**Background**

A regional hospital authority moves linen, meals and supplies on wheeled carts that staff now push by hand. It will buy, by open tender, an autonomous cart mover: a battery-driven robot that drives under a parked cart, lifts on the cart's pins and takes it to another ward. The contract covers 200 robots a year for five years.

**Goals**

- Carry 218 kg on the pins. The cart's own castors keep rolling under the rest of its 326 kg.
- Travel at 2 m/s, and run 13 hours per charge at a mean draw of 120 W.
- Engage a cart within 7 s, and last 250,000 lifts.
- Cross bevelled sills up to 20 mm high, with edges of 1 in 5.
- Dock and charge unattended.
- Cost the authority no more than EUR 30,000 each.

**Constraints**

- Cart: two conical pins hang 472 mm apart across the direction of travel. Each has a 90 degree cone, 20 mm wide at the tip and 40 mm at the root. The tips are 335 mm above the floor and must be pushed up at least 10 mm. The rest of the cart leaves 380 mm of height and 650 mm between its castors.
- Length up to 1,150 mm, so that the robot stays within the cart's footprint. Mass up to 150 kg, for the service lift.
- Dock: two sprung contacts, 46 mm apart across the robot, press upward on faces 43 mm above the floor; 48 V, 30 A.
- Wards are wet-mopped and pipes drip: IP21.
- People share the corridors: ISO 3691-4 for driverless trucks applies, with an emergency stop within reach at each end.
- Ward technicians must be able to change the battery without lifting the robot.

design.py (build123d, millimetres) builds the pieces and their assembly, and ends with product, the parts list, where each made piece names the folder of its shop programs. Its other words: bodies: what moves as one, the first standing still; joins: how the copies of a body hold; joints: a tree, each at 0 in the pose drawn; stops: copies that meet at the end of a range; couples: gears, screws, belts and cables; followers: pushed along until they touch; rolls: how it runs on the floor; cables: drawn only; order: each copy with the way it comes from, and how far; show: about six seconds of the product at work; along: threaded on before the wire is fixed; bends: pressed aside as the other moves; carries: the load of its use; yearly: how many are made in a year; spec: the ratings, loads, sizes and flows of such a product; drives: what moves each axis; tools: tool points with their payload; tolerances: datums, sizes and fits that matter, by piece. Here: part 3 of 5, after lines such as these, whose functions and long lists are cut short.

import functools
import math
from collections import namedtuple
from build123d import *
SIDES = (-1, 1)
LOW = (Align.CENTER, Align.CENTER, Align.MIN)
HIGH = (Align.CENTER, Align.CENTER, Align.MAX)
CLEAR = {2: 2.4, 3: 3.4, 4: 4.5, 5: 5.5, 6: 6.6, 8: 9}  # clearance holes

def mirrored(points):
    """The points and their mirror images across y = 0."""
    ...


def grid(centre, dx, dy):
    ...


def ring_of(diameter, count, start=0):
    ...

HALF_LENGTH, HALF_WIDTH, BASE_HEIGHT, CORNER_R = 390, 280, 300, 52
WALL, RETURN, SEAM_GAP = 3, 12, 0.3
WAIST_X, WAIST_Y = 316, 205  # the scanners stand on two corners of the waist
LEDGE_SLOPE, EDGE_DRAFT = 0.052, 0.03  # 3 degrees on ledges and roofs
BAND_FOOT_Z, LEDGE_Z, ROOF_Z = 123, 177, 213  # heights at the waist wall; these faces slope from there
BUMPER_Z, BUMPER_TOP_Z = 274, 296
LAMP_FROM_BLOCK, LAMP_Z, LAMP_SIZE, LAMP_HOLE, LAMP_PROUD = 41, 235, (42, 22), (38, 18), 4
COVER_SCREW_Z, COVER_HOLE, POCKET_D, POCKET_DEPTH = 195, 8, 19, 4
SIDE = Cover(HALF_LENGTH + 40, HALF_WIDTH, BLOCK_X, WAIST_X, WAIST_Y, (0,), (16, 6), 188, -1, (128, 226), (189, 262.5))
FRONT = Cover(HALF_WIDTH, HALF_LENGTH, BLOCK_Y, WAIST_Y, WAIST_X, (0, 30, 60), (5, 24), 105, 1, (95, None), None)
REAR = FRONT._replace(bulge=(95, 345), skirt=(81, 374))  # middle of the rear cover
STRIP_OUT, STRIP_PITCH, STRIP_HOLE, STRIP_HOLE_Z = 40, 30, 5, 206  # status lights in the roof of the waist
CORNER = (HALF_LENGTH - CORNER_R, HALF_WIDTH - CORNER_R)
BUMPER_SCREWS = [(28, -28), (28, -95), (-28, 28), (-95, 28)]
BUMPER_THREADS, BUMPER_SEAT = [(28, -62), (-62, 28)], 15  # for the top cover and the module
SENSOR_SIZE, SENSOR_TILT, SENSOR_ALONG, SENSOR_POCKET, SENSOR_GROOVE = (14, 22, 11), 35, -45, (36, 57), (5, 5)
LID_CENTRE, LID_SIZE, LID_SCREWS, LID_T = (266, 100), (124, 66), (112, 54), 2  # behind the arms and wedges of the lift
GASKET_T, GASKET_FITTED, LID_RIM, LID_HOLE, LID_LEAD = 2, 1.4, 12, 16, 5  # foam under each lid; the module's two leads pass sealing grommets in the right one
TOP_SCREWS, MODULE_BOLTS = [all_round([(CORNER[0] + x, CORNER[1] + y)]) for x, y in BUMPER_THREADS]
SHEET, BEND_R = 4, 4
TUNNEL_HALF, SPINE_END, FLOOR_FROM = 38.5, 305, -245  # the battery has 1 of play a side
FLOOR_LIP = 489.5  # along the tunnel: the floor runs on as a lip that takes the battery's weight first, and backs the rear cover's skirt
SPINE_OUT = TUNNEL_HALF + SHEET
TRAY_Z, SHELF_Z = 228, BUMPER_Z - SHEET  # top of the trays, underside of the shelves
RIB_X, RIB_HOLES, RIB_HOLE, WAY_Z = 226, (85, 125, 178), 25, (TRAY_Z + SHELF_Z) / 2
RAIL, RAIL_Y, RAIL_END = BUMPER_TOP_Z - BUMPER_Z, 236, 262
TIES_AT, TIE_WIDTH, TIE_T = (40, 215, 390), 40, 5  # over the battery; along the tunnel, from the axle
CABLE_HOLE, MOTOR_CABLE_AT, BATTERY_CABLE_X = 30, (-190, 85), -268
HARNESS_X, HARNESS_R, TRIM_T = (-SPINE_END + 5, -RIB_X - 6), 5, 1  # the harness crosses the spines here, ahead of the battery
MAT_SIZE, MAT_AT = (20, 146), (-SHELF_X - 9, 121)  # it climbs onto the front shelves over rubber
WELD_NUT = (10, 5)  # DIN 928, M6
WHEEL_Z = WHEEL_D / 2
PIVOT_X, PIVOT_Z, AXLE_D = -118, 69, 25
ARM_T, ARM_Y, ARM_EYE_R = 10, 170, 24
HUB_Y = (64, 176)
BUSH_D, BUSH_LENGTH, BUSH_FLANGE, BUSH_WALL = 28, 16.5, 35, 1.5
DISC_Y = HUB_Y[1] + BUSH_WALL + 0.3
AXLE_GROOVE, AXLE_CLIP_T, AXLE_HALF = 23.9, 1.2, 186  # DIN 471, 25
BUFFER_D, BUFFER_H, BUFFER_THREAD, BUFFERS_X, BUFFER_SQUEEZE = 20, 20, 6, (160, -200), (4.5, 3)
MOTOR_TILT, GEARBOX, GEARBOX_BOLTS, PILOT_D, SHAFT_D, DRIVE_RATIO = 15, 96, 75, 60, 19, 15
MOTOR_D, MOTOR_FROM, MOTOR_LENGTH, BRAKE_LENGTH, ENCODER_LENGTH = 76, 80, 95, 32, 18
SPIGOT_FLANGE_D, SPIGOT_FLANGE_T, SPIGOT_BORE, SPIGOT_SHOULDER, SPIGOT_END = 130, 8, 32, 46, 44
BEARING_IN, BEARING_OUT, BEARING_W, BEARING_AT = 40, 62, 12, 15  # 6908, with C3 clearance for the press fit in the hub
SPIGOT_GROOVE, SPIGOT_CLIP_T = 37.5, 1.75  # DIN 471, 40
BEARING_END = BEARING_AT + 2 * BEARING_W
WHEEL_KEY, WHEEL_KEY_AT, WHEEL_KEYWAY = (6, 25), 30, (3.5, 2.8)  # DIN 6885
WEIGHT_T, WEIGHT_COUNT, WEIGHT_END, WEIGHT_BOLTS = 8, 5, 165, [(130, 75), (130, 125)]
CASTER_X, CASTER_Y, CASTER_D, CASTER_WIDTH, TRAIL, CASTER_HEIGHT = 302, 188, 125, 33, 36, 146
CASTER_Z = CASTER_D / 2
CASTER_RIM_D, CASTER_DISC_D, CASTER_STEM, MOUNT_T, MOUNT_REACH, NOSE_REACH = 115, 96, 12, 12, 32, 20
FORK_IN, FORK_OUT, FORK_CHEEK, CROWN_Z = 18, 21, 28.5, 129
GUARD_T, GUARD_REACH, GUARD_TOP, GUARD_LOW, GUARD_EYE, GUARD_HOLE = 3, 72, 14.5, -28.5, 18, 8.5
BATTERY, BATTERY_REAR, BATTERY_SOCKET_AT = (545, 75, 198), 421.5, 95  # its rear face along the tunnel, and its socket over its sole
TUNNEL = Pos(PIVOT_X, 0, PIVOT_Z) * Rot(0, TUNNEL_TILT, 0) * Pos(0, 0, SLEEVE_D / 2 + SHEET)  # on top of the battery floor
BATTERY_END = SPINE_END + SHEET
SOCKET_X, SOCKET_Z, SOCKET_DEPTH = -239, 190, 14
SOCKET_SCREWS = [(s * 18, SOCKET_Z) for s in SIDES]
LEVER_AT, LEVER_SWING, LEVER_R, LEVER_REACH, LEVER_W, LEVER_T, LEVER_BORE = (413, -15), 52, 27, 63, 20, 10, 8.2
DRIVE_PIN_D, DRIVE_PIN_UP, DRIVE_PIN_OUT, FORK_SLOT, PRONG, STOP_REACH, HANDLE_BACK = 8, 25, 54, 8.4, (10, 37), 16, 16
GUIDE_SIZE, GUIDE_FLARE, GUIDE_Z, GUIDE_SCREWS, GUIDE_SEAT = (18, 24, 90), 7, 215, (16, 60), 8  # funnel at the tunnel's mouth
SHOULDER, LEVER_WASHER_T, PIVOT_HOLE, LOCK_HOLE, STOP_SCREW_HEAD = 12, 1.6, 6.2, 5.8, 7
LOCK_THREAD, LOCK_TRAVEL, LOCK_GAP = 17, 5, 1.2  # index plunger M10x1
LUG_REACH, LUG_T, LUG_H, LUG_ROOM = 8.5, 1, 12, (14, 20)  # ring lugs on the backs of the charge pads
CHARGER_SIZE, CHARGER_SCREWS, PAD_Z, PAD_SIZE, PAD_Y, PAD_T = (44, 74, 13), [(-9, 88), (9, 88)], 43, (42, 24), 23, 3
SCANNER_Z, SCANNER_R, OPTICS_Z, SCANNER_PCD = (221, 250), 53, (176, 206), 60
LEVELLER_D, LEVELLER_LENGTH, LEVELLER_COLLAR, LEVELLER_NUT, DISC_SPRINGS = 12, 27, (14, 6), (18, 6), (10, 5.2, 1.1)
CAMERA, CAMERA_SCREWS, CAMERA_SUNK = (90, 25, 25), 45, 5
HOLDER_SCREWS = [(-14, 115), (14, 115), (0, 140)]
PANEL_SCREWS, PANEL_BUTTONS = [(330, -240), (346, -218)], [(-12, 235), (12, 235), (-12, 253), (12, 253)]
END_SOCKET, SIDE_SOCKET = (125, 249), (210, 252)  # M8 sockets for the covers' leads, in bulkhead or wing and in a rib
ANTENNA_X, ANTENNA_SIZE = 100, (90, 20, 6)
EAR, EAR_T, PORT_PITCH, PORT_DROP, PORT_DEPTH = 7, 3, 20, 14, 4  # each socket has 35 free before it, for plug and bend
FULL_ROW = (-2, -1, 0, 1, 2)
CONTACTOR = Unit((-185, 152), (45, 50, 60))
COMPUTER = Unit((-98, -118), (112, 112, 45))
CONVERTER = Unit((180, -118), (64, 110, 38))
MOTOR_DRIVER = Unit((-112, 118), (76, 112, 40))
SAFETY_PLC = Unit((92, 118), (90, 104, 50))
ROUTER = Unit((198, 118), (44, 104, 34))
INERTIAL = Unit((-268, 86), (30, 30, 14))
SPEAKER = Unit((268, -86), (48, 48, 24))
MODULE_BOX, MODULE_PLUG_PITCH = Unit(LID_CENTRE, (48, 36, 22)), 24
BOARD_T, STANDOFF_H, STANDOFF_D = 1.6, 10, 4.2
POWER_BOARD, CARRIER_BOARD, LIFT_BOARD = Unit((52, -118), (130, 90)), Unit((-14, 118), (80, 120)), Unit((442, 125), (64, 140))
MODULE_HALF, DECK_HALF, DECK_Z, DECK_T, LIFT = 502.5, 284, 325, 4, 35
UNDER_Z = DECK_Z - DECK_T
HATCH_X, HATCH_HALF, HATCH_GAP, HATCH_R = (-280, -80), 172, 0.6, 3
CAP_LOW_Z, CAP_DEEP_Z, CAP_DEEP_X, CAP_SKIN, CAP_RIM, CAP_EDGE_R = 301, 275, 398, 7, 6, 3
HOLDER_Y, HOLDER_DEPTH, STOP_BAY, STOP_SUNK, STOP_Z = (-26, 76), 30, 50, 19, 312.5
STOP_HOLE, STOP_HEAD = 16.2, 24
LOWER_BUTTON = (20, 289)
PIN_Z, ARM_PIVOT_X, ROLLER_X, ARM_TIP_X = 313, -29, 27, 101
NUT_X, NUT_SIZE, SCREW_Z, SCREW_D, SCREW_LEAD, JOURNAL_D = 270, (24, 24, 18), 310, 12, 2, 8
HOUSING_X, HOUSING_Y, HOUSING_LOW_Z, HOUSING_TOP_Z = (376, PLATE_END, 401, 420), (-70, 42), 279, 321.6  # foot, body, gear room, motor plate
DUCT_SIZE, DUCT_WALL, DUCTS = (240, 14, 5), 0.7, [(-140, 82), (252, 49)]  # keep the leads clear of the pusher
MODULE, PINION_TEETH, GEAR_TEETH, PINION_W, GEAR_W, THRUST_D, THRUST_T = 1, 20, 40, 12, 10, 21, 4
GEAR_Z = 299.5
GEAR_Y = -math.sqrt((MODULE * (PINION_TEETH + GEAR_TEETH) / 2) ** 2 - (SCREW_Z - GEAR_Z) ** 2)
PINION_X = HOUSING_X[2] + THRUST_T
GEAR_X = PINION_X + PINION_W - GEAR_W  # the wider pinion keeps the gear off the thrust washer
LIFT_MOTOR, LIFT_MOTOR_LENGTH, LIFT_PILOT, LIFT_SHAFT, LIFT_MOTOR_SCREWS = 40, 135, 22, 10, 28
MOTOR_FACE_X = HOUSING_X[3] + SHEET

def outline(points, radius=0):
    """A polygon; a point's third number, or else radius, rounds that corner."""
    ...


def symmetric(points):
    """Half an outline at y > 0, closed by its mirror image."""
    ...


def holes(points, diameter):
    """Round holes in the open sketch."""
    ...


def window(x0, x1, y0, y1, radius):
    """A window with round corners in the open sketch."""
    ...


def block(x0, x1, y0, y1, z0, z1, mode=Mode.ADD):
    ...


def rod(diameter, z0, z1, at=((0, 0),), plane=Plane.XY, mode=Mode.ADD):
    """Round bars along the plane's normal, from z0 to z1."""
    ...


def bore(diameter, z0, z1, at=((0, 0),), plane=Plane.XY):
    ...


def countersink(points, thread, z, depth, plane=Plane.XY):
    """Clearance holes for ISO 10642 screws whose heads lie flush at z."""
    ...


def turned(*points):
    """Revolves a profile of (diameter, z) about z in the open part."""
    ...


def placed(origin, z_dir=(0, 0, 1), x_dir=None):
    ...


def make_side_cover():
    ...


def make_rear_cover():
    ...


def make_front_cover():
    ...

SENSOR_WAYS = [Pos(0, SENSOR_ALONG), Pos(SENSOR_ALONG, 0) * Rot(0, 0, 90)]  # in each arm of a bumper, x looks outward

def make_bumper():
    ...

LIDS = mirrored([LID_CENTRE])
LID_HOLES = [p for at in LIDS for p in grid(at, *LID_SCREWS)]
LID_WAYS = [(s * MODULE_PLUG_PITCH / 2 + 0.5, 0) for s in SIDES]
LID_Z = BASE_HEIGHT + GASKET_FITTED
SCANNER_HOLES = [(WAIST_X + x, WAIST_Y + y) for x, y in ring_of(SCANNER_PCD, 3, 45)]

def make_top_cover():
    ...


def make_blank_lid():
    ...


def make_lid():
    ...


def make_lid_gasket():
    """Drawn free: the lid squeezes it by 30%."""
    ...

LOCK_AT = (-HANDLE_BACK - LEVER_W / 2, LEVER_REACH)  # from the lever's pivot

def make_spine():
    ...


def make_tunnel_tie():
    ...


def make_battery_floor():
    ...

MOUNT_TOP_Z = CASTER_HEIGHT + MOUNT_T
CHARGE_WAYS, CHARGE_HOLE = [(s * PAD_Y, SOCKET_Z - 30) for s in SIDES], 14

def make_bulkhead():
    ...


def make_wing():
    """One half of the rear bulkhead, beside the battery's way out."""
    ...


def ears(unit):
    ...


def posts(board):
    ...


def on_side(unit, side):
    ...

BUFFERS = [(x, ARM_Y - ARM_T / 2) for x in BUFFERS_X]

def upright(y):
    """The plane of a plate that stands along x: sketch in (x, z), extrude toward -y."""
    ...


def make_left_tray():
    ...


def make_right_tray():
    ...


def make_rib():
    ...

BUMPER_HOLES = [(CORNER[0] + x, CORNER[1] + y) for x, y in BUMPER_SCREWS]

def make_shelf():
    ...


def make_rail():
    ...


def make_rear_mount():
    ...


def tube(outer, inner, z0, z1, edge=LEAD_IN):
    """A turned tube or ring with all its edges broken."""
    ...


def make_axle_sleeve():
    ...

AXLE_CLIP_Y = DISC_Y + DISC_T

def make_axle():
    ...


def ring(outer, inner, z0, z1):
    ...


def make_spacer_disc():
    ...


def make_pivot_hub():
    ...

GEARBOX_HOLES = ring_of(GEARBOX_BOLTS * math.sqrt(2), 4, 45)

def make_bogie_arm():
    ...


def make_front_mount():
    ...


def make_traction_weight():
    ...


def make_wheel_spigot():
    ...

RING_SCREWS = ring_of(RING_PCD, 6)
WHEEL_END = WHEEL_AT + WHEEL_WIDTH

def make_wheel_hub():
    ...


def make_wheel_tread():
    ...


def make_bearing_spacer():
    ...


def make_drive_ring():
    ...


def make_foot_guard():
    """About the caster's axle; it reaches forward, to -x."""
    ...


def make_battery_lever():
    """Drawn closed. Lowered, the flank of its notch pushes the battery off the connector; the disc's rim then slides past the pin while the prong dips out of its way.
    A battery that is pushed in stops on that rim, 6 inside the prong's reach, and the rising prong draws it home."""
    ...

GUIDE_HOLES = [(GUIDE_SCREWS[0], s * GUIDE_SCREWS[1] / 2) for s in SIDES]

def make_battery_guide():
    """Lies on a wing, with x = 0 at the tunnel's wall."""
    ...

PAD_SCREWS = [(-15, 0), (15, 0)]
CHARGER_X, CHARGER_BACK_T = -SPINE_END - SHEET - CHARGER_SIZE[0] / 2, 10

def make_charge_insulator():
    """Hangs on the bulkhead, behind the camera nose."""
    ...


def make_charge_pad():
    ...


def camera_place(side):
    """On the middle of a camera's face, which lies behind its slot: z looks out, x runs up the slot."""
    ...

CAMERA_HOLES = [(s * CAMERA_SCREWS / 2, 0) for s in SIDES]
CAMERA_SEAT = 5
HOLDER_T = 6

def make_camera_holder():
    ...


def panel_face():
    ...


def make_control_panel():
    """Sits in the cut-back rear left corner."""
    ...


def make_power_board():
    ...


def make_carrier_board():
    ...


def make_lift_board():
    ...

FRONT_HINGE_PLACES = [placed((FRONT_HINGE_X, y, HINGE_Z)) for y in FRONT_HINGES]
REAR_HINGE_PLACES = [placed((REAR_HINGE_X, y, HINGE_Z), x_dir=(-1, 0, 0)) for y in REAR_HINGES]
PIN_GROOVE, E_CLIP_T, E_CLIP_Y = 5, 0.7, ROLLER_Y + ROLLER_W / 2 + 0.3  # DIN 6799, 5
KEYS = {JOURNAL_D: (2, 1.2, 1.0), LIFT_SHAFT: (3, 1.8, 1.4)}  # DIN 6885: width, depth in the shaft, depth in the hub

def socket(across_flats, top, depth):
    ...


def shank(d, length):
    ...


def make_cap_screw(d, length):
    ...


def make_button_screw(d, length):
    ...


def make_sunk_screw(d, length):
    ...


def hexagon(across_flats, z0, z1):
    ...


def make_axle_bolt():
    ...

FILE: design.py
def make_lock_nut(d):
    flats, body, collar, height = {4: (7, 3.2, 6.6, 5), 6: (10, 5.2, 9, 7), 8: (13, 6.8, 12, 9.2)}[d]  # ISO 10511
    with BuildPart() as nut:
        hexagon(flats, 0, body)
        rod(collar, body, height)
        bore(d, 0, height)
    return nut.part


def make_weld_nut():
    with BuildPart() as nut:
        Box(WELD_NUT[0], *WELD_NUT, align=LOW)
        bore(6, 0, WELD_NUT[1])
    return nut.part


def make_weld_stud(d, length):
    with BuildPart() as stud:  # ISO 13918 PT
        turned(*shank(d, length), (d, -0.8), (d + 1, -0.8), (d + 1, 0), (0, 0))
    return stud.part


def make_shoulder_screw():
    with BuildPart() as screw:  # ISO 7379, 8 x 12, M6
        turned(*shank(6, SHOULDER + 11), (6, -SHOULDER), (7.97, -SHOULDER), (7.97, 0), (13, 0), (13, 5.5), (0, 5.5))
        socket(4, 5.5, 3.3)
    return screw.part


def make_dowel(d, length):
    with BuildPart() as pin:
        Cylinder(d / 2, length, align=LOW)
        chamfer(pin.edges().filter_by(GeomType.CIRCLE), 0.08 * d)
    return pin.part


def make_circlip(groove, thickness, width, lug):
    inner = groove / 2
    with BuildPart() as clip:  # DIN 471
        with BuildSketch():
            with Locations((0, 0.2 * width)):
                Circle(inner + 0.8 * width)
            with Locations((0, -0.6 * inner)):
                Rectangle(3 * lug, inner + lug, align=(Align.CENTER, Align.MAX))
            Circle(inner + lug, mode=Mode.INTERSECT)
            Circle(inner, mode=Mode.SUBTRACT)
            Rectangle(lug, inner + 2 * lug, align=(Align.CENTER, Align.MAX), mode=Mode.SUBTRACT)
            holes([(s * lug, -math.sqrt((inner + lug / 2) ** 2 - lug**2)) for s in SIDES], 0.4 * lug)
        extrude(amount=thickness)
    return clip.part


def make_e_clip():
    with BuildPart() as clip:  # DIN 6799, 5
        rod(11, 0, E_CLIP_T)
        bore(PIN_GROOVE, 0, E_CLIP_T)
        block(0, 6, -2.05, 2.05, 0, E_CLIP_T, Mode.SUBTRACT)
    return clip.part


def make_key(width, length, floor):
    """DIN 6885 A, lying along z in a keyway whose floor is at x = floor."""
    with BuildPart() as key:
        with BuildSketch(Plane.YZ.offset(floor)):
            SlotOverall(length, width, rotation=90)
        extrude(amount=width)
    return key.part


def make_flanged_bush(inner, outer, length, flange):
    wall = (outer - inner) / 2
    with BuildPart() as bush:
        turned((inner + 0.04, wall), (flange, wall), (flange, 0), (outer, 0), (outer, wall - length + 0.6), (outer - 0.5, wall - length), (inner + 0.04, wall - length))
    return bush.part


def make_bearing_inner():
    return tube(BEARING_IN + 6, BEARING_IN, 0, BEARING_W)


def make_bearing_outer():
    with BuildPart() as outer:
        add(tube(BEARING_OUT, BEARING_OUT - 6, 0, BEARING_W))
        add(ring(BEARING_OUT - 5, BEARING_IN + 6.1, 0.8, BEARING_W - 0.8))  # balls and seals
    return outer.part


def make_buffer():
    with BuildPart() as buffer:
        turned((0, -BUFFER_H), (BUFFER_D, -BUFFER_H), (BUFFER_D, 0), (6, 0), (6, -BUFFER_THREAD), (0, -BUFFER_THREAD))
    return buffer.part


def make_lid_grommet():
    """Its membrane grips the lead."""
    with BuildPart() as grommet:
        turned((LID_HOLE - 4, -2), (LID_HOLE + 2, -2), (LID_HOLE + 3, 0), (LID_HOLE, 0), (LID_HOLE, LID_T), (LID_HOLE + 5, LID_T), (LID_HOLE + 3, LID_T + 2), (LID_HOLE - 6, LID_T + 2),
               (LID_LEAD, LID_T - 0.5), (LID_LEAD, 0.5))
    return grommet.part


def make_round_grommet(hole):
    with BuildPart() as grommet:
        turned((hole - 5, -1.5), (hole + 4, -1.5), (hole + 4, 0), (hole, 0), (hole, SHEET), (hole + 2, SHEET), (hole + 0.5, SHEET + 1.5), (hole - 5, SHEET + 1.5))
    return grommet.part


def make_edge_trim():
    """Bonded on the lip of the battery's floor."""
    with BuildPart() as trim:
        Box(2 * TUNNEL_HALF - 21, SHEET + 2 * TRIM_T, TRIM_T, align=LOW)
        fillet(trim.edges().filter_by(Axis.X).group_by(Axis.Z)[-1], 0.8 * TRIM_T)
    return trim.part


def make_notch_liner():
    """Bonded round all three sides of the notch that the harness crosses."""
    length, height = HARNESS_X[1] - HARNESS_X[0], BUMPER_TOP_Z - BUMPER_Z - 0.5
    with BuildPart() as liner:
        with BuildSketch(Plane.XZ):
            RectangleRounded(length, 2 * height, HARNESS_R, align=(Align.CENTER, Align.MIN))
            window(TRIM_T - length / 2, length / 2 - TRIM_T, TRIM_T, 2 * height, HARNESS_R - TRIM_T)
            Rectangle(length, height, align=(Align.CENTER, Align.MIN), mode=Mode.INTERSECT)
        extrude(amount=SHEET / 2 + TRIM_T, both=True)
    return liner.part


def make_harness_mat():
    with BuildPart() as mat:
        Box(*MAT_SIZE, TRIM_T, align=LOW)
    return mat.part


# ======== Bought units of the base

# The wheel's gearmotor: z is the output's axis, from the arm's outer face; the motor lies along x.
MOTOR_AXIS = Plane(origin=(0, 0, -ARM_T - GEARBOX / 2), x_dir=(0, 1, 0), z_dir=(1, 0, 0))
BRAKE_FROM = MOTOR_FROM + MOTOR_LENGTH
ENCODER_FROM = BRAKE_FROM + BRAKE_LENGTH
MOTOR_SHAFT, ROTOR_D = 10, 44


def make_drive_gearbox():
    face, back = -ARM_T, -ARM_T - GEARBOX
    with BuildPart() as case:
        with BuildSketch(Plane.XY.offset(back)):
            RectangleRounded(GEARBOX, GEARBOX, 9)
        extrude(amount=GEARBOX)
        chamfer(case.edges().group_by(Axis.Z)[0], 6)
        turned((0, face), (PILOT_D - 0.04, face), (PILOT_D - 0.04, face + 4), (PILOT_D - 1, face + 4.5), (0, face + 4.5))
        rod(MOTOR_D + 4, GEARBOX / 2 - 8, MOTOR_FROM, plane=MOTOR_AXIS)  # planetary stage
        bore(SHAFT_D + 0.06, back + 10, 0)
        bore(GEARBOX - 22, back + 22, face - 22)  # bevel stage
        bore(MOTOR_SHAFT + 0.06, 0, MOTOR_FROM, plane=MOTOR_AXIS)
        bore(8, face - 18, face, GEARBOX_HOLES)
    return case.part


def make_drive_shaft():
    middle = -ARM_T - GEARBOX / 2
    with BuildPart() as shaft:
        rod(SHAFT_D, middle - GEARBOX / 2 + 10.1, WHEEL_END - 3)
        chamfer(shaft.edges().group_by(Axis.Z)[-1], 1)
        turned((SHAFT_D - 1, middle + 9), (46, middle + 9), (68, middle + 15), (68, middle + 21), (SHAFT_D - 1, middle + 21))  # crown wheel
        for z in (middle - GEARBOX / 2 + 22.1, middle + GEARBOX / 2 - 26.1):  # collars against the bearings
            rod(SHAFT_D + 7, z, z + 4)
        add(Pos(0, 0, WHEEL_KEY_AT) * make_key(*WHEEL_KEY, SHAFT_D / 2 - WHEEL_KEYWAY[0]), mode=Mode.SUBTRACT)
    return shaft.part


def make_drive_stator():
    with BuildPart() as stator:
        rod(MOTOR_D, MOTOR_FROM, BRAKE_FROM, plane=MOTOR_AXIS)
        for t in range(MOTOR_FROM + 14, BRAKE_FROM - 30, 10):
            add(MOTOR_AXIS.location * ring(MOTOR_D + 1, MOTOR_D - 4, t, t + 4), mode=Mode.SUBTRACT)
        rod(18, BRAKE_FROM - 24, BRAKE_FROM, [(0, -MOTOR_D / 2 - 1)], MOTOR_AXIS)  # outlet of the phase cable
        bore(ROTOR_D + 1.5, MOTOR_FROM + 12, BRAKE_FROM - 12, plane=MOTOR_AXIS)
        bore(MOTOR_SHAFT + 0.06, MOTOR_FROM, BRAKE_FROM, plane=MOTOR_AXIS)
    return stator.part


def make_drive_rotor():
    with BuildPart() as rotor:
        rod(MOTOR_SHAFT, 22, ENCODER_FROM + 10, plane=MOTOR_AXIS)
        with Locations(MOTOR_AXIS.location * Pos(0, 0, 22)):
            Cone(8, 11, 11, align=LOW)  # bevel pinion
        rod(ROTOR_D, MOTOR_FROM + 15, BRAKE_FROM - 15, plane=MOTOR_AXIS)
        rod(54, BRAKE_FROM + 0.3, BRAKE_FROM + 5.3, plane=MOTOR_AXIS)  # brake disc
        rod(26, ENCODER_FROM + 6, ENCODER_FROM + 8, plane=MOTOR_AXIS)  # code disc
    return rotor.part

def make_drive_brake():
    with BuildPart() as brake:
        rod(MOTOR_D - 4, BRAKE_FROM + 5.6, ENCODER_FROM, plane=MOTOR_AXIS)
        rod(8, BRAKE_FROM, BRAKE_FROM + 6, ring_of(63, 3, 90), MOTOR_AXIS)
        bore(MOTOR_SHAFT + 4, BRAKE_FROM, ENCODER_FROM, plane=MOTOR_AXIS)
    return brake.part


def make_drive_encoder():
    with BuildPart() as encoder:
        rod(44, ENCODER_FROM, ENCODER_FROM + ENCODER_LENGTH, plane=MOTOR_AXIS)
        fillet(encoder.edges().group_by(Axis.X)[-1], 3)
        bore(30, ENCODER_FROM, ENCODER_FROM + 12, plane=MOTOR_AXIS)
    return encoder.part


# Casters: z is the swivel's axis, from the floor; the wheel trails to +x.
RACE_Z = (CROWN_Z + 5, CASTER_HEIGHT - 4)
CASTER_AXLE = Plane(origin=(TRAIL, 0, CASTER_Z), x_dir=(1, 0, 0), z_dir=(0, -1, 0))


def make_caster_head():
    with BuildPart() as head:
        turned((0, CROWN_Z - 2), (30, CROWN_Z - 2), (30, CROWN_Z - 0.05), (20, CROWN_Z - 0.05), (20, RACE_Z[0] + 0.05), (54, RACE_Z[0] + 0.05), (54, RACE_Z[1] - 3), (44, RACE_Z[1]),
               (CASTER_STEM, RACE_Z[1]), (CASTER_STEM, CASTER_HEIGHT + MOUNT_T), (0, CASTER_HEIGHT + MOUNT_T))
        hexagon(30, RACE_Z[1], CASTER_HEIGHT)
    return head.part


def make_caster_fork():
    front, crease, top = -25, TRAIL - 15, RACE_Z[0]
    leg = [(front, top), (front, CROWN_Z - 7), (crease - 3, CASTER_Z - 1), (crease + 4, CASTER_Z - 17, 8), (TRAIL + 21, CASTER_Z - 17, 15), (TRAIL - 3, top)]
    with BuildPart() as fork:
        with BuildSketch(*[upright(s * (FORK_IN + FORK_OUT) / 2) for s in SIDES]):
            add(outline(leg))
        extrude(amount=(FORK_OUT - FORK_IN) / 2, both=True)
        with BuildPart(mode=Mode.PRIVATE) as cheeks:  # the pressed bulge that stiffens each leg
            with BuildSketch(Plane.XZ):
                add(outline([(front, top), (front, CROWN_Z - 7), (crease - 1, CASTER_Z + 1), (crease, top)]))
            extrude(amount=FORK_CHEEK, both=True)
            with BuildSketch():
                add(outline(symmetric([(front - 1, FORK_OUT + 1), (-8, FORK_CHEEK, 20), (crease - 7, FORK_CHEEK, 6), (crease + 1, FORK_OUT)])))
                Rectangle(200, 2 * FORK_OUT - 1, mode=Mode.SUBTRACT)
            extrude(amount=top, mode=Mode.INTERSECT)
        add(cheeks.part)
        block(front, TRAIL - 3, -FORK_OUT, FORK_OUT, CROWN_Z, top)
        bore(20.1, CROWN_Z, top)
        rod(12, -FORK_IN, FORK_IN, plane=CASTER_AXLE)
        for side in SIDES:  # thread guards
            rod(CASTER_DISC_D, side * (CASTER_WIDTH / 2 - 2), side * CASTER_WIDTH / 2, plane=CASTER_AXLE)
            rod(24, side * CASTER_WIDTH / 2, side * FORK_IN, plane=CASTER_AXLE)
        bore(8.3, -FORK_CHEEK, FORK_CHEEK, plane=CASTER_AXLE)
    return fork.part


def make_caster_wheel():
    w = CASTER_WIDTH / 2
    half = [(12.06, w - 2.1), (32, w - 2.1), (36, 4), (CASTER_DISC_D - 8, 4), (CASTER_DISC_D + 1, w - 3), (CASTER_DISC_D + 1, w), (CASTER_RIM_D, w)]
    with BuildPart() as wheel:
        turned(*symmetric(half))
    return wheel.part


def make_caster_tread():
    w = CASTER_WIDTH / 2
    with BuildPart() as tread:
        with BuildSketch(Plane.XZ):
            add(outline(symmetric([(CASTER_RIM_D / 2, w), (CASTER_D / 2, w, 4.5)])))
        revolve(axis=Axis.Z)
    return tread.part


BATTERY_FRONT = BATTERY_REAR - BATTERY[0]


def make_battery():
    with BuildPart() as pack:
        block(BATTERY_FRONT, BATTERY_REAR, -BATTERY[1] / 2, BATTERY[1] / 2, 0, BATTERY[2])
        fillet(pack.edges().filter_by(Axis.X), 4)
        block(BATTERY_FRONT, BATTERY_FRONT + SOCKET_DEPTH, -20.3, 20.3, BATTERY_SOCKET_AT - 15.3, BATTERY_SOCKET_AT + 15.3, Mode.SUBTRACT)  # takes the connector
        with BuildSketch(Plane.XZ):  # handle
            with Locations((BATTERY_REAR, 50)):
                RectangleRounded(52, 90, 12)
                RectangleRounded(38, 76, 6, mode=Mode.SUBTRACT)
        extrude(amount=8, both=True)
        rod(DRIVE_PIN_D, 0, DRIVE_PIN_OUT, [(LEVER_AT[0], LEVER_AT[1] + DRIVE_PIN_UP)], Plane.XZ)  # for the lever's fork
    return pack.part


def make_battery_connector():
    with BuildPart() as connector:
        block(-SPINE_END, SOCKET_X, -28, 28, SOCKET_Z - 20, SOCKET_Z + 20)
        with BuildSketch(Plane(TUNNEL * placed((BATTERY_FRONT + SOCKET_DEPTH, 0, BATTERY_SOCKET_AT), (1, 0, 0)))):  # the floating plug, as the battery lines it up
            Rectangle(40, 30)
        extrude(amount=-SOCKET_DEPTH - 5)
        chamfer(connector.faces().sort_by(Axis.X)[-1].edges(), 2)
        bore(4, -SPINE_END, -SPINE_END + 10, SOCKET_SCREWS, Plane.YZ)
    return connector.part


def make_lock_body():
    with BuildPart() as body:
        turned(*shank(10, LOCK_THREAD), (10, 0), (0, 0))
        hexagon(13, 0, 6)
        bore(5.06, -LOCK_THREAD, 6)
    return body.part


def make_lock_pin():
    with BuildPart() as pin:
        turned(*shank(5, LOCK_THREAD + LOCK_TRAVEL), (5, 6.3), (13, 6.3), (14, 13), (21, 19), (19, 23), (0, 26.3))
    return pin.part


def barbs(half, width, z, reach):
    """Two spring arms along -z whose hooks catch behind z, at x = +-half."""
    with BuildSketch(Plane.XZ) as arms:
        for s in SIDES:
            add(outline([(s * (half - 1), 0), (s * half, 0), (s * half, z), (s * (half + 0.6), z), (s * (half - 0.2), -reach), (s * (half - 1), -reach)]))
    extrude(arms.sketch, amount=width / 2, both=True)


def make_cover_catch():
    with BuildPart() as catch:
        turned((0, 0), (POCKET_D - 1, 0), (POCKET_D - 1, 2.5), (POCKET_D - 3, 3.5), (10, 3.5), (10, 5), (0, 5))
        barbs(2.9, 2.8, -WALL - SHEET - 0.1, WALL + SHEET + 5)
    return catch.part


def make_scanner():
    with BuildPart() as scanner:
        turned((0, OPTICS_Z[1] + 2), (84, OPTICS_Z[1] + 2), (84, SCANNER_Z[0]), (2 * SCANNER_R, SCANNER_Z[0] + 3), (2 * SCANNER_R, SCANNER_Z[1] - 2), (2 * SCANNER_R - 4, SCANNER_Z[1]), (0, SCANNER_Z[1]))
        block(-SCANNER_R - 11, -30, -22, 22, SCANNER_Z[0] + 8, SCANNER_Z[1])  # system plug
        bore(5, SCANNER_Z[1] - 9, SCANNER_Z[1], ring_of(SCANNER_PCD, 3))
    return scanner.part


def make_scanner_window():
    low, high = OPTICS_Z
    with BuildPart() as optics:
        with BuildSketch(Plane.XZ):
            with BuildLine():
                Polyline((31, high), (31, high + 2), (0, high + 2), (0, low), (40, low))
                RadiusArc((40, low), (31, high), -42)
            make_face()
        revolve(axis=Axis.Z)
    return optics.part


def make_camera():
    with BuildPart() as camera:
        with BuildSketch():
            SlotOverall(*CAMERA[:2])
        extrude(amount=-CAMERA[2])
        fillet(camera.edges().group_by(Axis.Z)[-1], 1.5)
        bore(8, -0.5, 0, [(x, 0) for x in (-32, -17, 10, 32)])  # lenses and projector
        bore(3, -CAMERA[2], 5 - CAMERA[2], CAMERA_HOLES)
    return camera.part


def make_signal_lamp():
    with BuildPart() as lamp:
        with BuildSketch():
            RectangleRounded(*LAMP_SIZE, 5.5)
        extrude(amount=LAMP_PROUD)
        fillet(lamp.edges().group_by(Axis.Z)[-1], LAMP_PROUD - 1)
        with BuildSketch():
            RectangleRounded(LAMP_HOLE[0] - 6, LAMP_HOLE[1] - 0.4, 2)
        extrude(amount=-10)
        barbs(LAMP_HOLE[0] / 2 - 0.05, 6, -WALL - 0.1, 9)
    return lamp.part


def make_light_strip(count):
    with BuildPart() as strip:
        Box(count * STRIP_PITCH - 10, 10, 1.5, align=LOW)
        with GridLocations(STRIP_PITCH, 0, count, 1):
            Cone(3, 2.2, 5, align=LOW)
    return strip.part


def make_floor_sensor():
    """Its eyes lie in a bevel, and look down and toward +x."""
    depth, length, height = SENSOR_SIZE
    tilt = math.radians(SENSOR_TILT)
    bevel = Plane(origin=(depth / 4, 0, depth / 4 * math.tan(tilt)), x_dir=(0, 1, 0), z_dir=(math.sin(tilt), 0, -math.cos(tilt)))
    with BuildPart() as sensor:
        Box(depth, length, height, align=LOW)
        fillet(sensor.edges().filter_by(Axis.Z), 3)
        split(bisect_by=bevel, keep=Keep.BOTTOM)
        bore(4, -0.5, 0, [(5 * s, 0) for s in SIDES], bevel)
    return sensor.part


def make_scanner_leveller():
    with BuildPart() as leveller:
        add(tube(LEVELLER_D, 5.3, 0, LEVELLER_LENGTH, 0.4))
        hexagon(LEVELLER_COLLAR[0], 0, LEVELLER_COLLAR[1])
        bore(5.3, 0, LEVELLER_LENGTH)
    return leveller.part


def make_ring_lug():
    with BuildPart() as lug:
        with BuildSketch():
            Circle(4.5)
            Rectangle(LUG_REACH, 5.6, align=(Align.MIN, Align.CENTER))
            holes([(0, 0)], 4.3)
        extrude(amount=LUG_T)
        rod(5.6, 0, LUG_H, [(LUG_REACH, 0)])
    return lug.part


# Round connectors, IEC 61076-2: thread, and the length of the plug
COVER_PLUG, MODULE_PLUG, SOCKET_COLLAR, SOCKET_STUB = (8, 26), (12, 33), 3, 7


def make_cover_socket():
    with BuildPart() as part:
        hexagon(11, 0, SOCKET_COLLAR)
        rod(COVER_PLUG[0], -SHEET - 2, SOCKET_COLLAR + SOCKET_STUB)
    return part.part


def make_round_plug(thread, length):
    with BuildPart() as part:
        turned((thread, 0), (thread + 3, 0), (thread + 3, 10), (thread + 2, 10), (thread + 2, length - 8), (thread - 3, length), (0, length), (0, SOCKET_STUB + 2), (thread, SOCKET_STUB + 2))
    return part.part


MODULE_PORTS = [(s * MODULE_PLUG_PITCH / 2, 0) for s in SIDES]


def make_module_box():
    with BuildPart() as box:
        add(housed(MODULE_BOX))
        rod(MODULE_PLUG[0], MODULE_BOX.size[2], MODULE_BOX.size[2] + SOCKET_STUB, MODULE_PORTS)
    return box.part


def make_cable_duct():
    length, width, height = DUCT_SIZE
    with BuildPart() as duct:
        Box(length, width, height, align=LOW)
        block(-length, length, DUCT_WALL - width / 2, width / 2 - DUCT_WALL, DUCT_WALL, height - DUCT_WALL, Mode.SUBTRACT)
    return duct.part


def make_antenna():
    with BuildPart() as antenna:
        Box(*ANTENNA_SIZE, align=LOW)
    return antenna.part


def housed(unit, fins=0, front=(), rear=()):
    """A boxed unit on two ears, with cooling grooves on top; its sockets are numbered from the middle of its front and rear sides."""
    x, y, z = unit.size
    with BuildPart() as box:
        Box(x, y, z, align=LOW)
        fillet(box.edges().filter_by(Axis.Z), 3)
        Box(min(x - 10, 40), y + 2 * EAR + 6, EAR_T, align=LOW)
        bore(CLEAR[4], 0, EAR_T, ears(unit._replace(at=(0, 0))))
        if fins:
            with Locations((0, 0, z)), GridLocations(9, 0, fins, 1):
                Box(5, y, 6, align=HIGH, mode=Mode.SUBTRACT)
        if front or rear:
            with Locations(*[(way * x / 2, k * PORT_PITCH, max(z - PORT_DROP, z / 2)) for way, row in zip(SIDES, (front, rear)) for k in row]):
                Box(2 * PORT_DEPTH, 15, 9, mode=Mode.SUBTRACT)
    return box.part


def make_contactor():
    x, y, z = CONTACTOR.size
    with BuildPart() as contactor:
        add(housed(CONTACTOR))
        for side in SIDES:  # terminal decks
            block(-x, x, side * 13, side * y, z - 16, z, Mode.SUBTRACT)
            bore(6, z - 19, z, [(k * 10, side * 19) for k in (-1.5, -0.5, 0.5, 1.5)])
    return contactor.part


def make_safety_controller():
    x, y, z = SAFETY_PLC.size
    with BuildPart() as controller:
        add(housed(SAFETY_PLC, front=FULL_ROW, rear=FULL_ROW))
        with Locations((0, 0, z)), GridLocations(x / 4, 0, 3, 1):  # four modules side by side
            Box(0.8, y, 8, align=HIGH, mode=Mode.SUBTRACT)
    return controller.part


ANTENNA_PORTS = mirrored([(0, 35)])


def make_router():
    with BuildPart() as router:
        add(housed(ROUTER, front=FULL_ROW))
        rod(6.35, ROUTER.size[2], ROUTER.size[2] + 8, ANTENNA_PORTS)  # SMA
    return router.part


def make_speaker():
    x, y, z = SPEAKER.size
    with BuildPart() as speaker:
        add(housed(SPEAKER._replace(size=(x, y, 4))))
        turned((0, 4), (x - 4, 4), (24, z - 9), (32, z - 9), (32, z), (0, z))
        with Locations((0, 0, 0)):
            Cone(x / 2 - 5, 6, 10, align=LOW, mode=Mode.SUBTRACT)
    return speaker.part


def make_push_button():
    with BuildPart() as button:
        turned((0, -18), (10, -18), (10, -12), (12, -12), (12, 0), (14, 0), (14, 0.7), (12.4, 1.5), (9.4, 1.5), (9.4, 1), (9, 1), (9, 1.8), (0, 1.8))
    return button.part


def make_key_switch():
    with BuildPart() as switch:
        add(make_push_button())
        block(-0.6, 0.6, -3, 3, -4, 2, Mode.SUBTRACT)
    return switch.part


def make_thin_nut(thread, across_flats, height):
    with BuildPart() as nut:
        hexagon(across_flats, 0, height)
        bore(thread, 0, height)
    return nut.part


# ======== Bought units of the module


def make_stop_body():
    with BuildPart() as body:  # with its yellow collar and two NC contacts
        turned((0, -28), (15.5, -28), (15.5, -10), (16, -10), (16, 0), (STOP_HEAD, 0), (STOP_HEAD, 3), (18, 4.5), (0, 4.5))
        with Locations((0, 0, -28)), GridLocations(6, 8, 2, 2):
            Box(0.5, 2.8, 5, align=HIGH)
    return body.part


def make_stop_head():
    with BuildPart() as head:
        turned((0, 4.5), (14, 4.5), (14, 9), (STOP_HEAD, 9), (STOP_HEAD, STOP_SUNK - 1.5), (STOP_HEAD - 3, STOP_SUNK), (0, STOP_SUNK + 1))
    return head.part


def make_lift_motor():
    """Bevel head, planetary stage, motor and encoder in a row along -y; the output points to -x."""
    half = LIFT_MOTOR / 2
    along = Plane(origin=(half, 0, 0), x_dir=(1, 0, 0), z_dir=(0, -1, 0))
    with BuildPart() as motor:
        block(0, LIFT_MOTOR, -half, half, -half, half)
        fillet(motor.edges().filter_by(Axis.X), 3)
        rod(LIFT_MOTOR - 1, half - 1, half + 36, plane=along)
        rod(LIFT_MOTOR - 2, half + 36, half + LIFT_MOTOR_LENGTH - 16, plane=along)
        rod(LIFT_MOTOR - 10, half + LIFT_MOTOR_LENGTH - 16, half + LIFT_MOTOR_LENGTH, plane=along)
        rod(LIFT_PILOT - 0.04, -3, 0, plane=Plane.YZ)
        bore(14.06, -3, LIFT_MOTOR - 10, plane=Plane.YZ)
        bore(4, 0, 9, grid((0, 0), LIFT_MOTOR_SCREWS, LIFT_MOTOR_SCREWS), Plane.YZ)
    return motor.part


def gear_key(shaft, gear_width):
    width, depth, _ = KEYS[shaft]
    return Pos(0, 0, gear_width / 2) * make_key(width, gear_width - 2, shaft / 2 - depth)


def make_lift_shaft():
    """Along z, from the gears' front face."""
    with BuildPart() as shaft:
        turned((0, -3), (LIFT_SHAFT, -3), (LIFT_SHAFT, -1.1), (9.6, -1.1), (9.6, 0), (LIFT_SHAFT, 0), (LIFT_SHAFT, GEAR_W), (14, GEAR_W), (14, MOTOR_FACE_X - GEAR_X + LIFT_MOTOR - 10.1), (0, MOTOR_FACE_X - GEAR_X + LIFT_MOTOR - 10.1))
        add(gear_key(LIFT_SHAFT, GEAR_W), mode=Mode.SUBTRACT)
    return shaft.part


def make_lead_screw():
    tip, shoulder = NUT_X - NUT_SIZE[0] / 2 - 6 - PINION_X, HOUSING_X[0] - 1.1 - PINION_X
    with BuildPart() as screw:
        turned((0, tip), (SCREW_D - 2, tip), (SCREW_D, tip + 1), (SCREW_D, shoulder), (JOURNAL_D, shoulder), (JOURNAL_D, PINION_W + 10), (JOURNAL_D - 2, PINION_W + 11), (0, PINION_W + 11))
        add(gear_key(JOURNAL_D, PINION_W), mode=Mode.SUBTRACT)
    return screw.part


def make_lead_nut():
    with BuildPart() as nut:
        Box(*NUT_SIZE)
        chamfer(nut.edges().filter_by(Axis.Z), 1)
        bore(SCREW_D + 0.06, -NUT_SIZE[0], NUT_SIZE[0], plane=Plane.YZ)
    return nut.part


def make_limit_switch():
    with BuildPart() as switch:
        block(-6, 6, -6, 26, 0, 6)
        countersink([(0, 13), (0, 21)], 2, 6, 6)
    return switch.part


# ======== Places

UP, DOWN, REARWARD, FORWARD = (0, 0, 1), (0, 0, -1), (1, 0, 0), (-1, 0, 0)
MOTOR_WAY = (-math.cos(math.radians(MOTOR_TILT)), 0, math.sin(math.radians(MOTOR_TILT)))
MESH_WAY = (0, GEAR_Y, GEAR_Z - SCREW_Z)
COVERS = [(FRONT, Rot(0, 0, -90)), (REAR, Rot(0, 0, 90)), (SIDE, Rot(0, 0, 0)), (SIDE, Rot(0, 0, 180))]
ENDS = [Rot(0, 0, 180), Rot(0, 0, 0)]  # front, rear
CASTERS = [(way * CASTER_X, side * CASTER_Y) for way in SIDES for side in SIDES]
BUMPERS = [Pos(sx * CORNER[0], sy * CORNER[1], BUMPER_Z) * Rot(0, 0, turn) for sx, sy, turn in ((1, 1, 0), (-1, 1, 90), (-1, -1, 180), (1, -1, 270))]
UNITS = [on_side(CONTACTOR, -1), CONTACTOR, COMPUTER, CONVERTER, MOTOR_DRIVER, SAFETY_PLC, ROUTER, INERTIAL, SPEAKER, MODULE_BOX]
BOARDS = [(POWER_BOARD, TRAY_Z - SHEET), (CARRIER_BOARD, TRAY_Z - SHEET), (LIFT_BOARD, CAP_DEEP_Z)]
SENSORS = [bumper * way * Pos(SENSOR_POCKET[0] + 0.2 + SENSOR_SIZE[0] / 2, 0) for bumper in BUMPERS for way in SENSOR_WAYS]
GEAR_PLACE, PINION_PLACE = placed((GEAR_X, GEAR_Y, GEAR_Z), REARWARD, MESH_WAY) * Rot(0, 0, 180 / GEAR_TEETH), placed((PINION_X, 0, SCREW_Z), REARWARD, MESH_WAY)
STOPS = [end * placed((MODULE_HALF - STOP_SUNK, 0, STOP_Z), REARWARD) for end in ENDS]
BUTTONS = [*[panel_face().location * Pos(*p) for p in PANEL_BUTTONS], placed((MODULE_HALF, *LOWER_BUTTON), REARWARD)]
LEDGES = [placed((HATCH_X[0], 0, UNDER_Z - DECK_T)), placed((HATCH_X[1], 0, UNDER_Z - DECK_T), x_dir=FORWARD)]
PAD_PLACES = [placed((CHARGER_X, s * PAD_Y, PAD_Z + PAD_T), DOWN) for s in SIDES]
LUGS = [placed((CHARGER_X, s * PAD_Y, PAD_Z + PAD_T), UP, (0, -s, 0)) for s in SIDES]
HINGES = [*FRONT_HINGE_PLACES, *REAR_HINGE_PLACES]
FLIP = Rot(180, 0, 0)
QUARTERS = [(way, side) for way in SIDES for side in SIDES]
RIB_WAYS = [(-1, -1, 0), (-1, -1, 2), (-1, 1, 1), (1, -1, 2), (1, 1, 2)]  # end, side and hole of each way through a rib that a cable takes
LEVER = TUNNEL * placed((LEVER_AT[0], -SPINE_OUT, LEVER_AT[1]), (0, -1, 0))
LEVER_OUT = (SHOULDER + LEVER_WASHER_T - LEVER_T) / 2
LOCK, DRIVE_PIN = LEVER * Pos(*LOCK_AT), LEVER * Pos(0, DRIVE_PIN_UP, SHOULDER / 2)
GUIDES = [placed((BATTERY_END, s * TUNNEL_HALF, GUIDE_Z), REARWARD, (0, s, 0)) for s in SIDES]
COVER_SOCKETS = [placed((-BATTERY_END, -END_SOCKET[0], END_SOCKET[1]), FORWARD), placed((BATTERY_END, *END_SOCKET), REARWARD),  # for the front, rear, left and right cover
                 placed((RIB_X + SHEET / 2, -SIDE_SOCKET[0], SIDE_SOCKET[1]), REARWARD), placed((-RIB_X - SHEET / 2, *SIDE_SOCKET), FORWARD)]
MODULE_PLUGS = [Pos(*MODULE_BOX.at, TRAY_Z + MODULE_BOX.size[2]) * Pos(*p) for p in MODULE_PORTS]
ANTENNAS = [placed((ANTENNA_X, s * RAIL_Y, BUMPER_Z), DOWN) for s in SIDES]


def standing(points, z, way=UP):
    return [placed((x, y, z), way) for x, y in points]


def across(x, side):
    """For a plate drawn in (y, z) that fills x to x + SHEET; side -1 turns it over."""
    return placed((x + (SHEET if side < 0 else 0), 0, 0), (side, 0, 0), (0, side, 0))


def along(y0, y1):
    """For a plate drawn in (x, z) that fills y0 to y1."""
    return upright(max(y0, y1)).location


def sideways(side, x, y, z, way=1):
    return placed((x, side * y, z), (0, side * way, 0))


def on_wheel(side, z=0):
    return placed((0, side * (ARM_Y + z), WHEEL_Z), (0, side, 0), MOTOR_WAY)


def mount_place(x, y):
    return placed((x, y, CASTER_HEIGHT if y > 0 else MOUNT_TOP_Z), UP if y > 0 else DOWN)


def on_axle(x, y, out):
    """On a caster's axle, looking away from the wheel's middle; a negative out lies on the robot's inner side."""
    return sideways(1 if y > 0 else -1, x + TRAIL, abs(y) + out, CASTER_Z, 1 if out >= 0 else -1)


def strip_place(cover):
    return placed((0, -cover.waist - STRIP_OUT, ROOF_Z + LEDGE_SLOPE * STRIP_OUT), (0, -LEDGE_SLOPE, -1))


def pockets(cover, turn, out=0.0):
    return [turn * placed((s * cover.screw, -cover.waist + POCKET_DEPTH - out, COVER_SCREW_Z), (0, -1, 0)) for s in SIDES]


def weld_nut_places():
    """Under the shelves, then behind the bulkhead, the trays' skirts and the lever's pivot."""
    under_shelves = standing([(way * x, side * y) for way, side in QUARTERS for x, y in BUMPER_HOLES], SHELF_Z, DOWN)
    behind_covers = [p * FLIP for k in (0, 2, 3) for p in pockets(*COVERS[k], -WALL - SHEET)]
    return [*under_shelves, *behind_covers, LEVER * Pos(0, 0, -SHEET) * FLIP]


def shifted(places, points, z=0):
    return [place * Pos(x, y, z) for place in places for x, y in points]


def lots(places, piece):
    return [place * piece for place in places]


if __name__ == "__main__":
    on_wheels = [on_wheel(s) for s in SIDES]
    casters = standing(CASTERS, 0)
    arms = [Pos(ARM_PIVOT_X, s * RAIL_Y, PIN_Z) for s in SIDES]
    cameras = [camera_place(s).location for s in SIDES]
    assembly = Compound(children=[
        *lots([along(s * TUNNEL_HALF, s * SPINE_OUT) for s in SIDES], make_spine()),  # Spine
        TUNNEL * Pos(0, 0, -SHEET) * make_battery_floor(),  # Battery floor-1
        *lots(shifted([TUNNEL], [(x, 0) for x in TIES_AT], BATTERY[2] + 1), make_tunnel_tie()),  # Tunnel tie
        sideways(1, PIVOT_X, 0, PIVOT_Z) * make_axle_sleeve(),  # Axle sleeve-1
        across(-SPINE_END - SHEET, 1) * make_bulkhead(),  # Bulkhead-1
        *lots([across(SPINE_END, s) for s in SIDES], make_wing()),  # Wing
        *lots([mount_place(*at) for at in CASTERS[2:]], make_rear_mount()),  # Rear caster mount
        Pos(0, 0, 0) * make_left_tray(),  # Left tray-1
        Pos(0, 0, 0) * make_right_tray(),  # Right tray-1
        *lots([across(way * RIB_X - SHEET / 2, s) for way in SIDES for s in SIDES], make_rib()),  # Rib
        *lots([placed((0, 0, SHELF_Z + (SHEET if way != s else 0)), (0, 0, way * s), (way, 0, 0)) for way in SIDES for s in SIDES], make_shelf()),  # Shelf
        *lots(standing(mirrored([(0, RAIL_Y)]), BUMPER_Z), make_rail()),  # Rail
        *lots(weld_nut_places(), make_weld_nut()),  # Weld nut
        *lots(standing(mirrored(BUFFERS), TRAY_Z - SHEET), make_buffer()),  # Bogie buffer
        *lots(standing(mirrored(BUFFERS), TRAY_Z), make_sunk_screw(6, 8)),  # Buffer screw, thread lock
        sideways(1, PIVOT_X, 0, PIVOT_Z) * make_axle(),  # Bogie axle-1
        *lots([sideways(s, PIVOT_X, DISC_Y, PIVOT_Z) for s in SIDES], make_spacer_disc()),  # Spacer disc
        *lots([sideways(s, PIVOT_X, AXLE_CLIP_Y + 0.05, PIVOT_Z) for s in SIDES], make_circlip(AXLE_GROOVE, AXLE_CLIP_T, 3, 4.4)),  # Axle circlip
        *lots([along(s * ARM_Y, s * (ARM_Y - ARM_T)) for s in SIDES], make_bogie_arm()),  # Bogie arm
        *lots([sideways(s, PIVOT_X, HUB_Y[0], PIVOT_Z) for s in SIDES], make_pivot_hub()),  # Pivot hub
        *lots([mount_place(*at) for at in CASTERS[:2]], make_front_mount()),  # Front caster mount
        *lots([sideways(s, PIVOT_X, y, PIVOT_Z, way) for s in SIDES for y, way in zip(HUB_Y, SIDES)], make_flanged_bush(AXLE_D, BUSH_D, BUSH_LENGTH, BUSH_FLANGE)),  # Pivot bush
        *lots(on_wheels, make_drive_gearbox()),  # Drive gearbox
        *lots(on_wheels, make_drive_shaft()),  # Drive output shaft
        *lots(on_wheels, make_drive_stator()),  # Drive motor stator
        *lots(on_wheels, make_drive_rotor()),  # Drive motor rotor
        *lots(on_wheels, make_drive_brake()),  # Drive brake
        *lots(on_wheels, make_drive_encoder()),  # Drive encoder
        *lots(on_wheels, make_wheel_spigot()),  # Wheel spigot
        *lots(shifted(on_wheels, GEARBOX_HOLES, SPIGOT_FLANGE_T), make_sunk_screw(8, 30)),  # Gearbox screw, thread lock
        *lots([on_wheel(s, BEARING_AT + k * BEARING_W) for s in SIDES for k in (0, 1)], make_bearing_inner()),  # Wheel bearing inner ring
        *lots([on_wheel(s, BEARING_AT + k * BEARING_W) for s in SIDES for k in (0, 1)], make_bearing_outer()),  # Wheel bearing outer ring
        *lots([on_wheel(s, BEARING_END + 0.05) for s in SIDES], make_circlip(SPIGOT_GROOVE, SPIGOT_CLIP_T, 4.4, 6)),  # Wheel circlip
        *lots(on_wheels, make_wheel_hub()),  # Wheel hub
        *lots(on_wheels, make_wheel_tread()),  # Wheel tread
        *lots(on_wheels, make_bearing_spacer()),  # Bearing spacer
        *lots([on_wheel(s, WHEEL_KEY_AT) for s in SIDES], make_key(*WHEEL_KEY, SHAFT_D / 2 - WHEEL_KEYWAY[0])),  # Wheel key
        *lots(on_wheels, make_drive_ring()),  # Drive ring
        *lots(shifted(on_wheels, RING_SCREWS, WHEEL_END), make_sunk_screw(6, 16)),  # Ring screw, thread lock
        *lots([along(s * (y := ARM_Y - ARM_T - k * WEIGHT_T), s * (y - WEIGHT_T)) for s in SIDES for k in range(WEIGHT_COUNT)], make_traction_weight()),  # Traction weight
        *lots([sideways(s, x, ARM_Y - ARM_T - WEIGHT_COUNT * WEIGHT_T, z, -1) for s in SIDES for x, z in WEIGHT_BOLTS], make_cap_screw(8, 50)),  # Weight bolt, thread lock
        *lots(casters, make_caster_head()),  # Caster head
        *lots(casters, make_caster_fork()),  # Caster fork
        *lots([on_axle(*at, 0) for at in CASTERS], make_caster_wheel()),  # Caster wheel
        *lots([on_axle(*at, 0) for at in CASTERS], make_caster_tread()),  # Caster tread
        *lots(shifted(casters, [(TRAIL, 0)], CASTER_Z), make_foot_guard()),  # Foot guard
        *lots([on_axle(*at, FORK_OUT + GUARD_T) for at in CASTERS], make_axle_bolt()),  # Caster bolt
        *lots([on_axle(*at, -FORK_OUT - GUARD_T) for at in CASTERS], make_lock_nut(8)),  # Caster nut
        *lots(shifted([across(-SPINE_END - SHEET, 1)], CHARGE_WAYS), make_round_grommet(CHARGE_HOLE)),  # Bulkhead grommet
        *lots([placed((way * (RIB_X - SHEET / 2), side * RIB_HOLES[k], WAY_Z), (way, 0, 0)) for way, side, k in RIB_WAYS], make_round_grommet(RIB_HOLE)),  # Rib grommet
        *lots([*standing(mirrored([MOTOR_CABLE_AT]), TRAY_Z, DOWN), sideways(-1, BATTERY_CABLE_X, SPINE_OUT, WAY_Z, -1)], make_round_grommet(CABLE_HOLE)),  # Cable grommet
        *lots(standing(mirrored([(sum(HARNESS_X) / 2, TUNNEL_HALF + SHEET / 2)]), BUMPER_Z), make_notch_liner()),  # Notch liner
        *lots(standing(mirrored([MAT_AT]), BUMPER_Z), make_harness_mat()),  # Harness mat
        TUNNEL * placed((FLOOR_LIP, 0, -SHEET / 2), REARWARD) * make_edge_trim(),  # Edge trim-1
        *lots(GUIDES, make_battery_guide()),  # Battery guide
        *lots(shifted(GUIDES, GUIDE_HOLES, GUIDE_SEAT), make_button_screw(4, 12)),  # Guide screw, nylon patch
        TUNNEL * make_battery(),  # Battery-1
        Pos(0, 0, 0) * make_battery_connector(),  # Battery connector-1
        *lots([placed((-SPINE_END - SHEET, y, z), FORWARD) for y, z in SOCKET_SCREWS], make_button_screw(4, 12)),  # Connector screw, nylon patch
        LEVER * ring(16, 8.4, 0, LEVER_WASHER_T),  # Lever washer-1

        LEVER * Pos(0, 0, LEVER_OUT) * make_battery_lever(),  # Battery lever-1
        LEVER * Pos(0, 0, SHOULDER) * make_shoulder_screw(),  # Lever screw, thread lock-1
        LEVER * Pos(-STOP_REACH, 0) * make_cap_screw(4, 6),  # Lever stop screw, thread lock-1
        LOCK * Pos(0, 0, LOCK_GAP + LOCK_THREAD) * make_lock_body(),  # Lock pin body-1
        LOCK * Pos(0, 0, LOCK_GAP + LOCK_THREAD) * make_lock_pin(),  # Lock pin-1
        LOCK * Pos(0, 0, LEVER_OUT + LEVER_T) * make_thin_nut(10, 16, 5),  # Lock pin nut-1
        Pos(0, 0, 0) * make_charge_insulator(),  # Charge insulator-1
        *lots(PAD_PLACES, make_charge_pad()),  # Charge pad
        *lots(shifted(PAD_PLACES, PAD_SCREWS), ring(5, 4, -8, 0)),  # Pad insert
        *lots(shifted(PAD_PLACES, PAD_SCREWS, PAD_T), make_sunk_screw(4, 10)),  # Pad screw
        *lots(shifted(PAD_PLACES, [(0, 0)], PAD_T), make_sunk_screw(4, 12)),  # Pad stud
        *lots(LUGS, make_ring_lug()),  # Ring lug
        *lots(shifted(LUGS, [(0, 0)], LUG_T), make_lock_nut(4)),  # Pad nut
        *lots([placed((-SPINE_END - SHEET - CHARGER_BACK_T, y, z), FORWARD) for y, z in CHARGER_SCREWS], make_button_screw(4, 16)),  # Insulator screw, thread lock
        Pos(*UNITS[0].at, TRAY_Z) * make_contactor(),  # Contactor-1
        Pos(*UNITS[1].at, TRAY_Z) * make_contactor(),  # Contactor-2
        Pos(*COMPUTER.at, TRAY_Z) * housed(COMPUTER, fins=11, front=(0, 1, 2), rear=(1, 2)),  # Computer-1
        Pos(*CONVERTER.at, TRAY_Z) * housed(CONVERTER, fins=6, front=(-1, 0, 1)),  # Converter-1
        Pos(*MOTOR_DRIVER.at, TRAY_Z) * housed(MOTOR_DRIVER, fins=7, front=(-2, -1, 0), rear=FULL_ROW),  # Motor controller-1
        Pos(*SAFETY_PLC.at, TRAY_Z) * make_safety_controller(),  # Safety controller-1
        Pos(*ROUTER.at, TRAY_Z) * make_router(),  # Router-1
        Pos(*INERTIAL.at, TRAY_Z) * housed(INERTIAL, rear=(0,)),  # Inertial sensor-1
        Pos(*SPEAKER.at, TRAY_Z) * make_speaker(),  # Speaker-1
        Pos(*MODULE_BOX.at, TRAY_Z) * make_module_box(),  # Module socket box-1
        *lots(MODULE_PLUGS, make_round_plug(*MODULE_PLUG)),  # Module plug
        *lots(COVER_SOCKETS, make_cover_socket()),  # Cover socket
        *lots(shifted(COVER_SOCKETS, [(0, 0)], SOCKET_COLLAR), make_round_plug(*COVER_PLUG)),  # Cover plug
        *lots(standing([p for unit in UNITS for p in ears(unit)], TRAY_Z + EAR_T), make_button_screw(4, 8)),  # Unit screw, nylon patch
        *lots([Pos(x, y, z) for unit, z in BOARDS for x, y in posts(unit)], ring(STANDOFF_D, 3, 0, STANDOFF_H)),  # Standoff
        Pos(*POWER_BOARD.at, BOARDS[0][1] + STANDOFF_H) * make_power_board(),  # Power board-1
        Pos(*CARRIER_BOARD.at, BOARDS[1][1] + STANDOFF_H) * make_carrier_board(),  # Carrier board-1
        Pos(*LIFT_BOARD.at, BOARDS[2][1] + STANDOFF_H) * make_lift_board(),  # Lift board-1
        *lots([Pos(x, y, z + STANDOFF_H + BOARD_T) for unit, z in BOARDS for x, y in posts(unit)], make_button_screw(3, 8)),  # Board screw
        *lots([end * Pos(WAIST_X, WAIST_Y, 0) * Rot(0, 0, 45) for end in ENDS], make_scanner()),  # Safety scanner
        *lots([end * Pos(WAIST_X, WAIST_Y, 0) for end in ENDS], make_scanner_window()),  # Scanner window
        *lots(shifted(ENDS, SCANNER_HOLES, SCANNER_Z[1]), make_scanner_leveller()),  # Scanner leveller
        *lots(shifted(ENDS, SCANNER_HOLES, SHELF_Z - LEVELLER_NUT[1]), make_thin_nut(LEVELLER_D, *LEVELLER_NUT)),  # Leveller lock nut
        *lots(shifted(ENDS, SCANNER_HOLES, SCANNER_Z[1] + LEVELLER_LENGTH), ring(*DISC_SPRINGS[:2], 0, DISC_SPRINGS[2])),  # Leveller washer
        *lots(shifted(ENDS, SCANNER_HOLES, SCANNER_Z[1] + LEVELLER_LENGTH + DISC_SPRINGS[2]), make_cap_screw(5, 35)),  # Scanner screw, nylon patch
        Pos(0, 0, 0) * make_camera_holder(),  # Camera holder-1
        *lots(cameras, make_camera()),  # Depth camera
        *lots([c * Pos(x, y, -CAMERA[2] - CAMERA_SEAT) * FLIP for c in cameras for x, y in CAMERA_HOLES], make_cap_screw(3, 8)),  # Camera screw
        *lots([placed((-SPINE_END - SHEET - HOLDER_T, y, z), FORWARD) for y, z in HOLDER_SCREWS], make_button_screw(4, 12)),  # Holder screw, thread lock
        Pos(0, 0, 0) * make_control_panel(),  # Control panel-1
        *lots(standing(PANEL_SCREWS, SHELF_Z), ring(5, 4, -8, 0)),  # Panel insert
        *lots(standing(PANEL_SCREWS, BUMPER_Z), make_button_screw(4, 12)),  # Panel screw
        BUTTONS[0] * make_key_switch(),  # Key switch-1
        *lots(BUTTONS[1:], make_push_button()),  # Push button
        *lots([b * Pos(0, 0, -wall - 3) for b, wall in zip(BUTTONS, (*4 * [WALL], CAP_RIM))], make_thin_nut(12, 14, 3)),  # Button nut
        *lots(BUMPERS, make_bumper()),  # Corner bumper
        *lots(shifted(BUMPERS, BUMPER_SCREWS, BUMPER_SEAT), make_cap_screw(6, 25)),  # Bumper screw, thread lock
        Pos(0, 0, BUMPER_TOP_Z) * make_top_cover(),  # Top cover-1
        *lots(standing(TOP_SCREWS, BASE_HEIGHT), make_button_screw(8, 20)),  # Top cover screw, thread lock
        *lots(standing(LIDS, BASE_HEIGHT), make_lid_gasket()),  # Lid gasket
        Pos(*LIDS[0], LID_Z) * make_blank_lid(),  # Blank lid-1
        Pos(*LIDS[1], LID_Z) * make_lid(),  # Compartment lid-1
        *lots(shifted(standing(LIDS[1:], LID_Z), LID_WAYS), make_lid_grommet()),  # Lid grommet
        *lots(standing(LID_HOLES, LID_Z + LID_T), make_button_screw(3, 8)),  # Lid screw, thread lock
        COVERS[0][1] * make_front_cover(),  # Front cover-1
        COVERS[1][1] * make_rear_cover(),  # Rear cover-1
        *lots([turn for _, turn in COVERS[2:]], make_side_cover()),  # Side cover
        *lots([p for k in (0, 2, 3) for p in pockets(*COVERS[k])], ring(18, 6.4, 0, 1.6)),  # Cover washer
        *lots([p for k in (0, 2, 3) for p in pockets(*COVERS[k], 1.6)], make_button_screw(6, 16)),  # Cover screw, nylon patch
        *lots(pockets(*COVERS[1]), make_cover_catch()),  # Cover catch
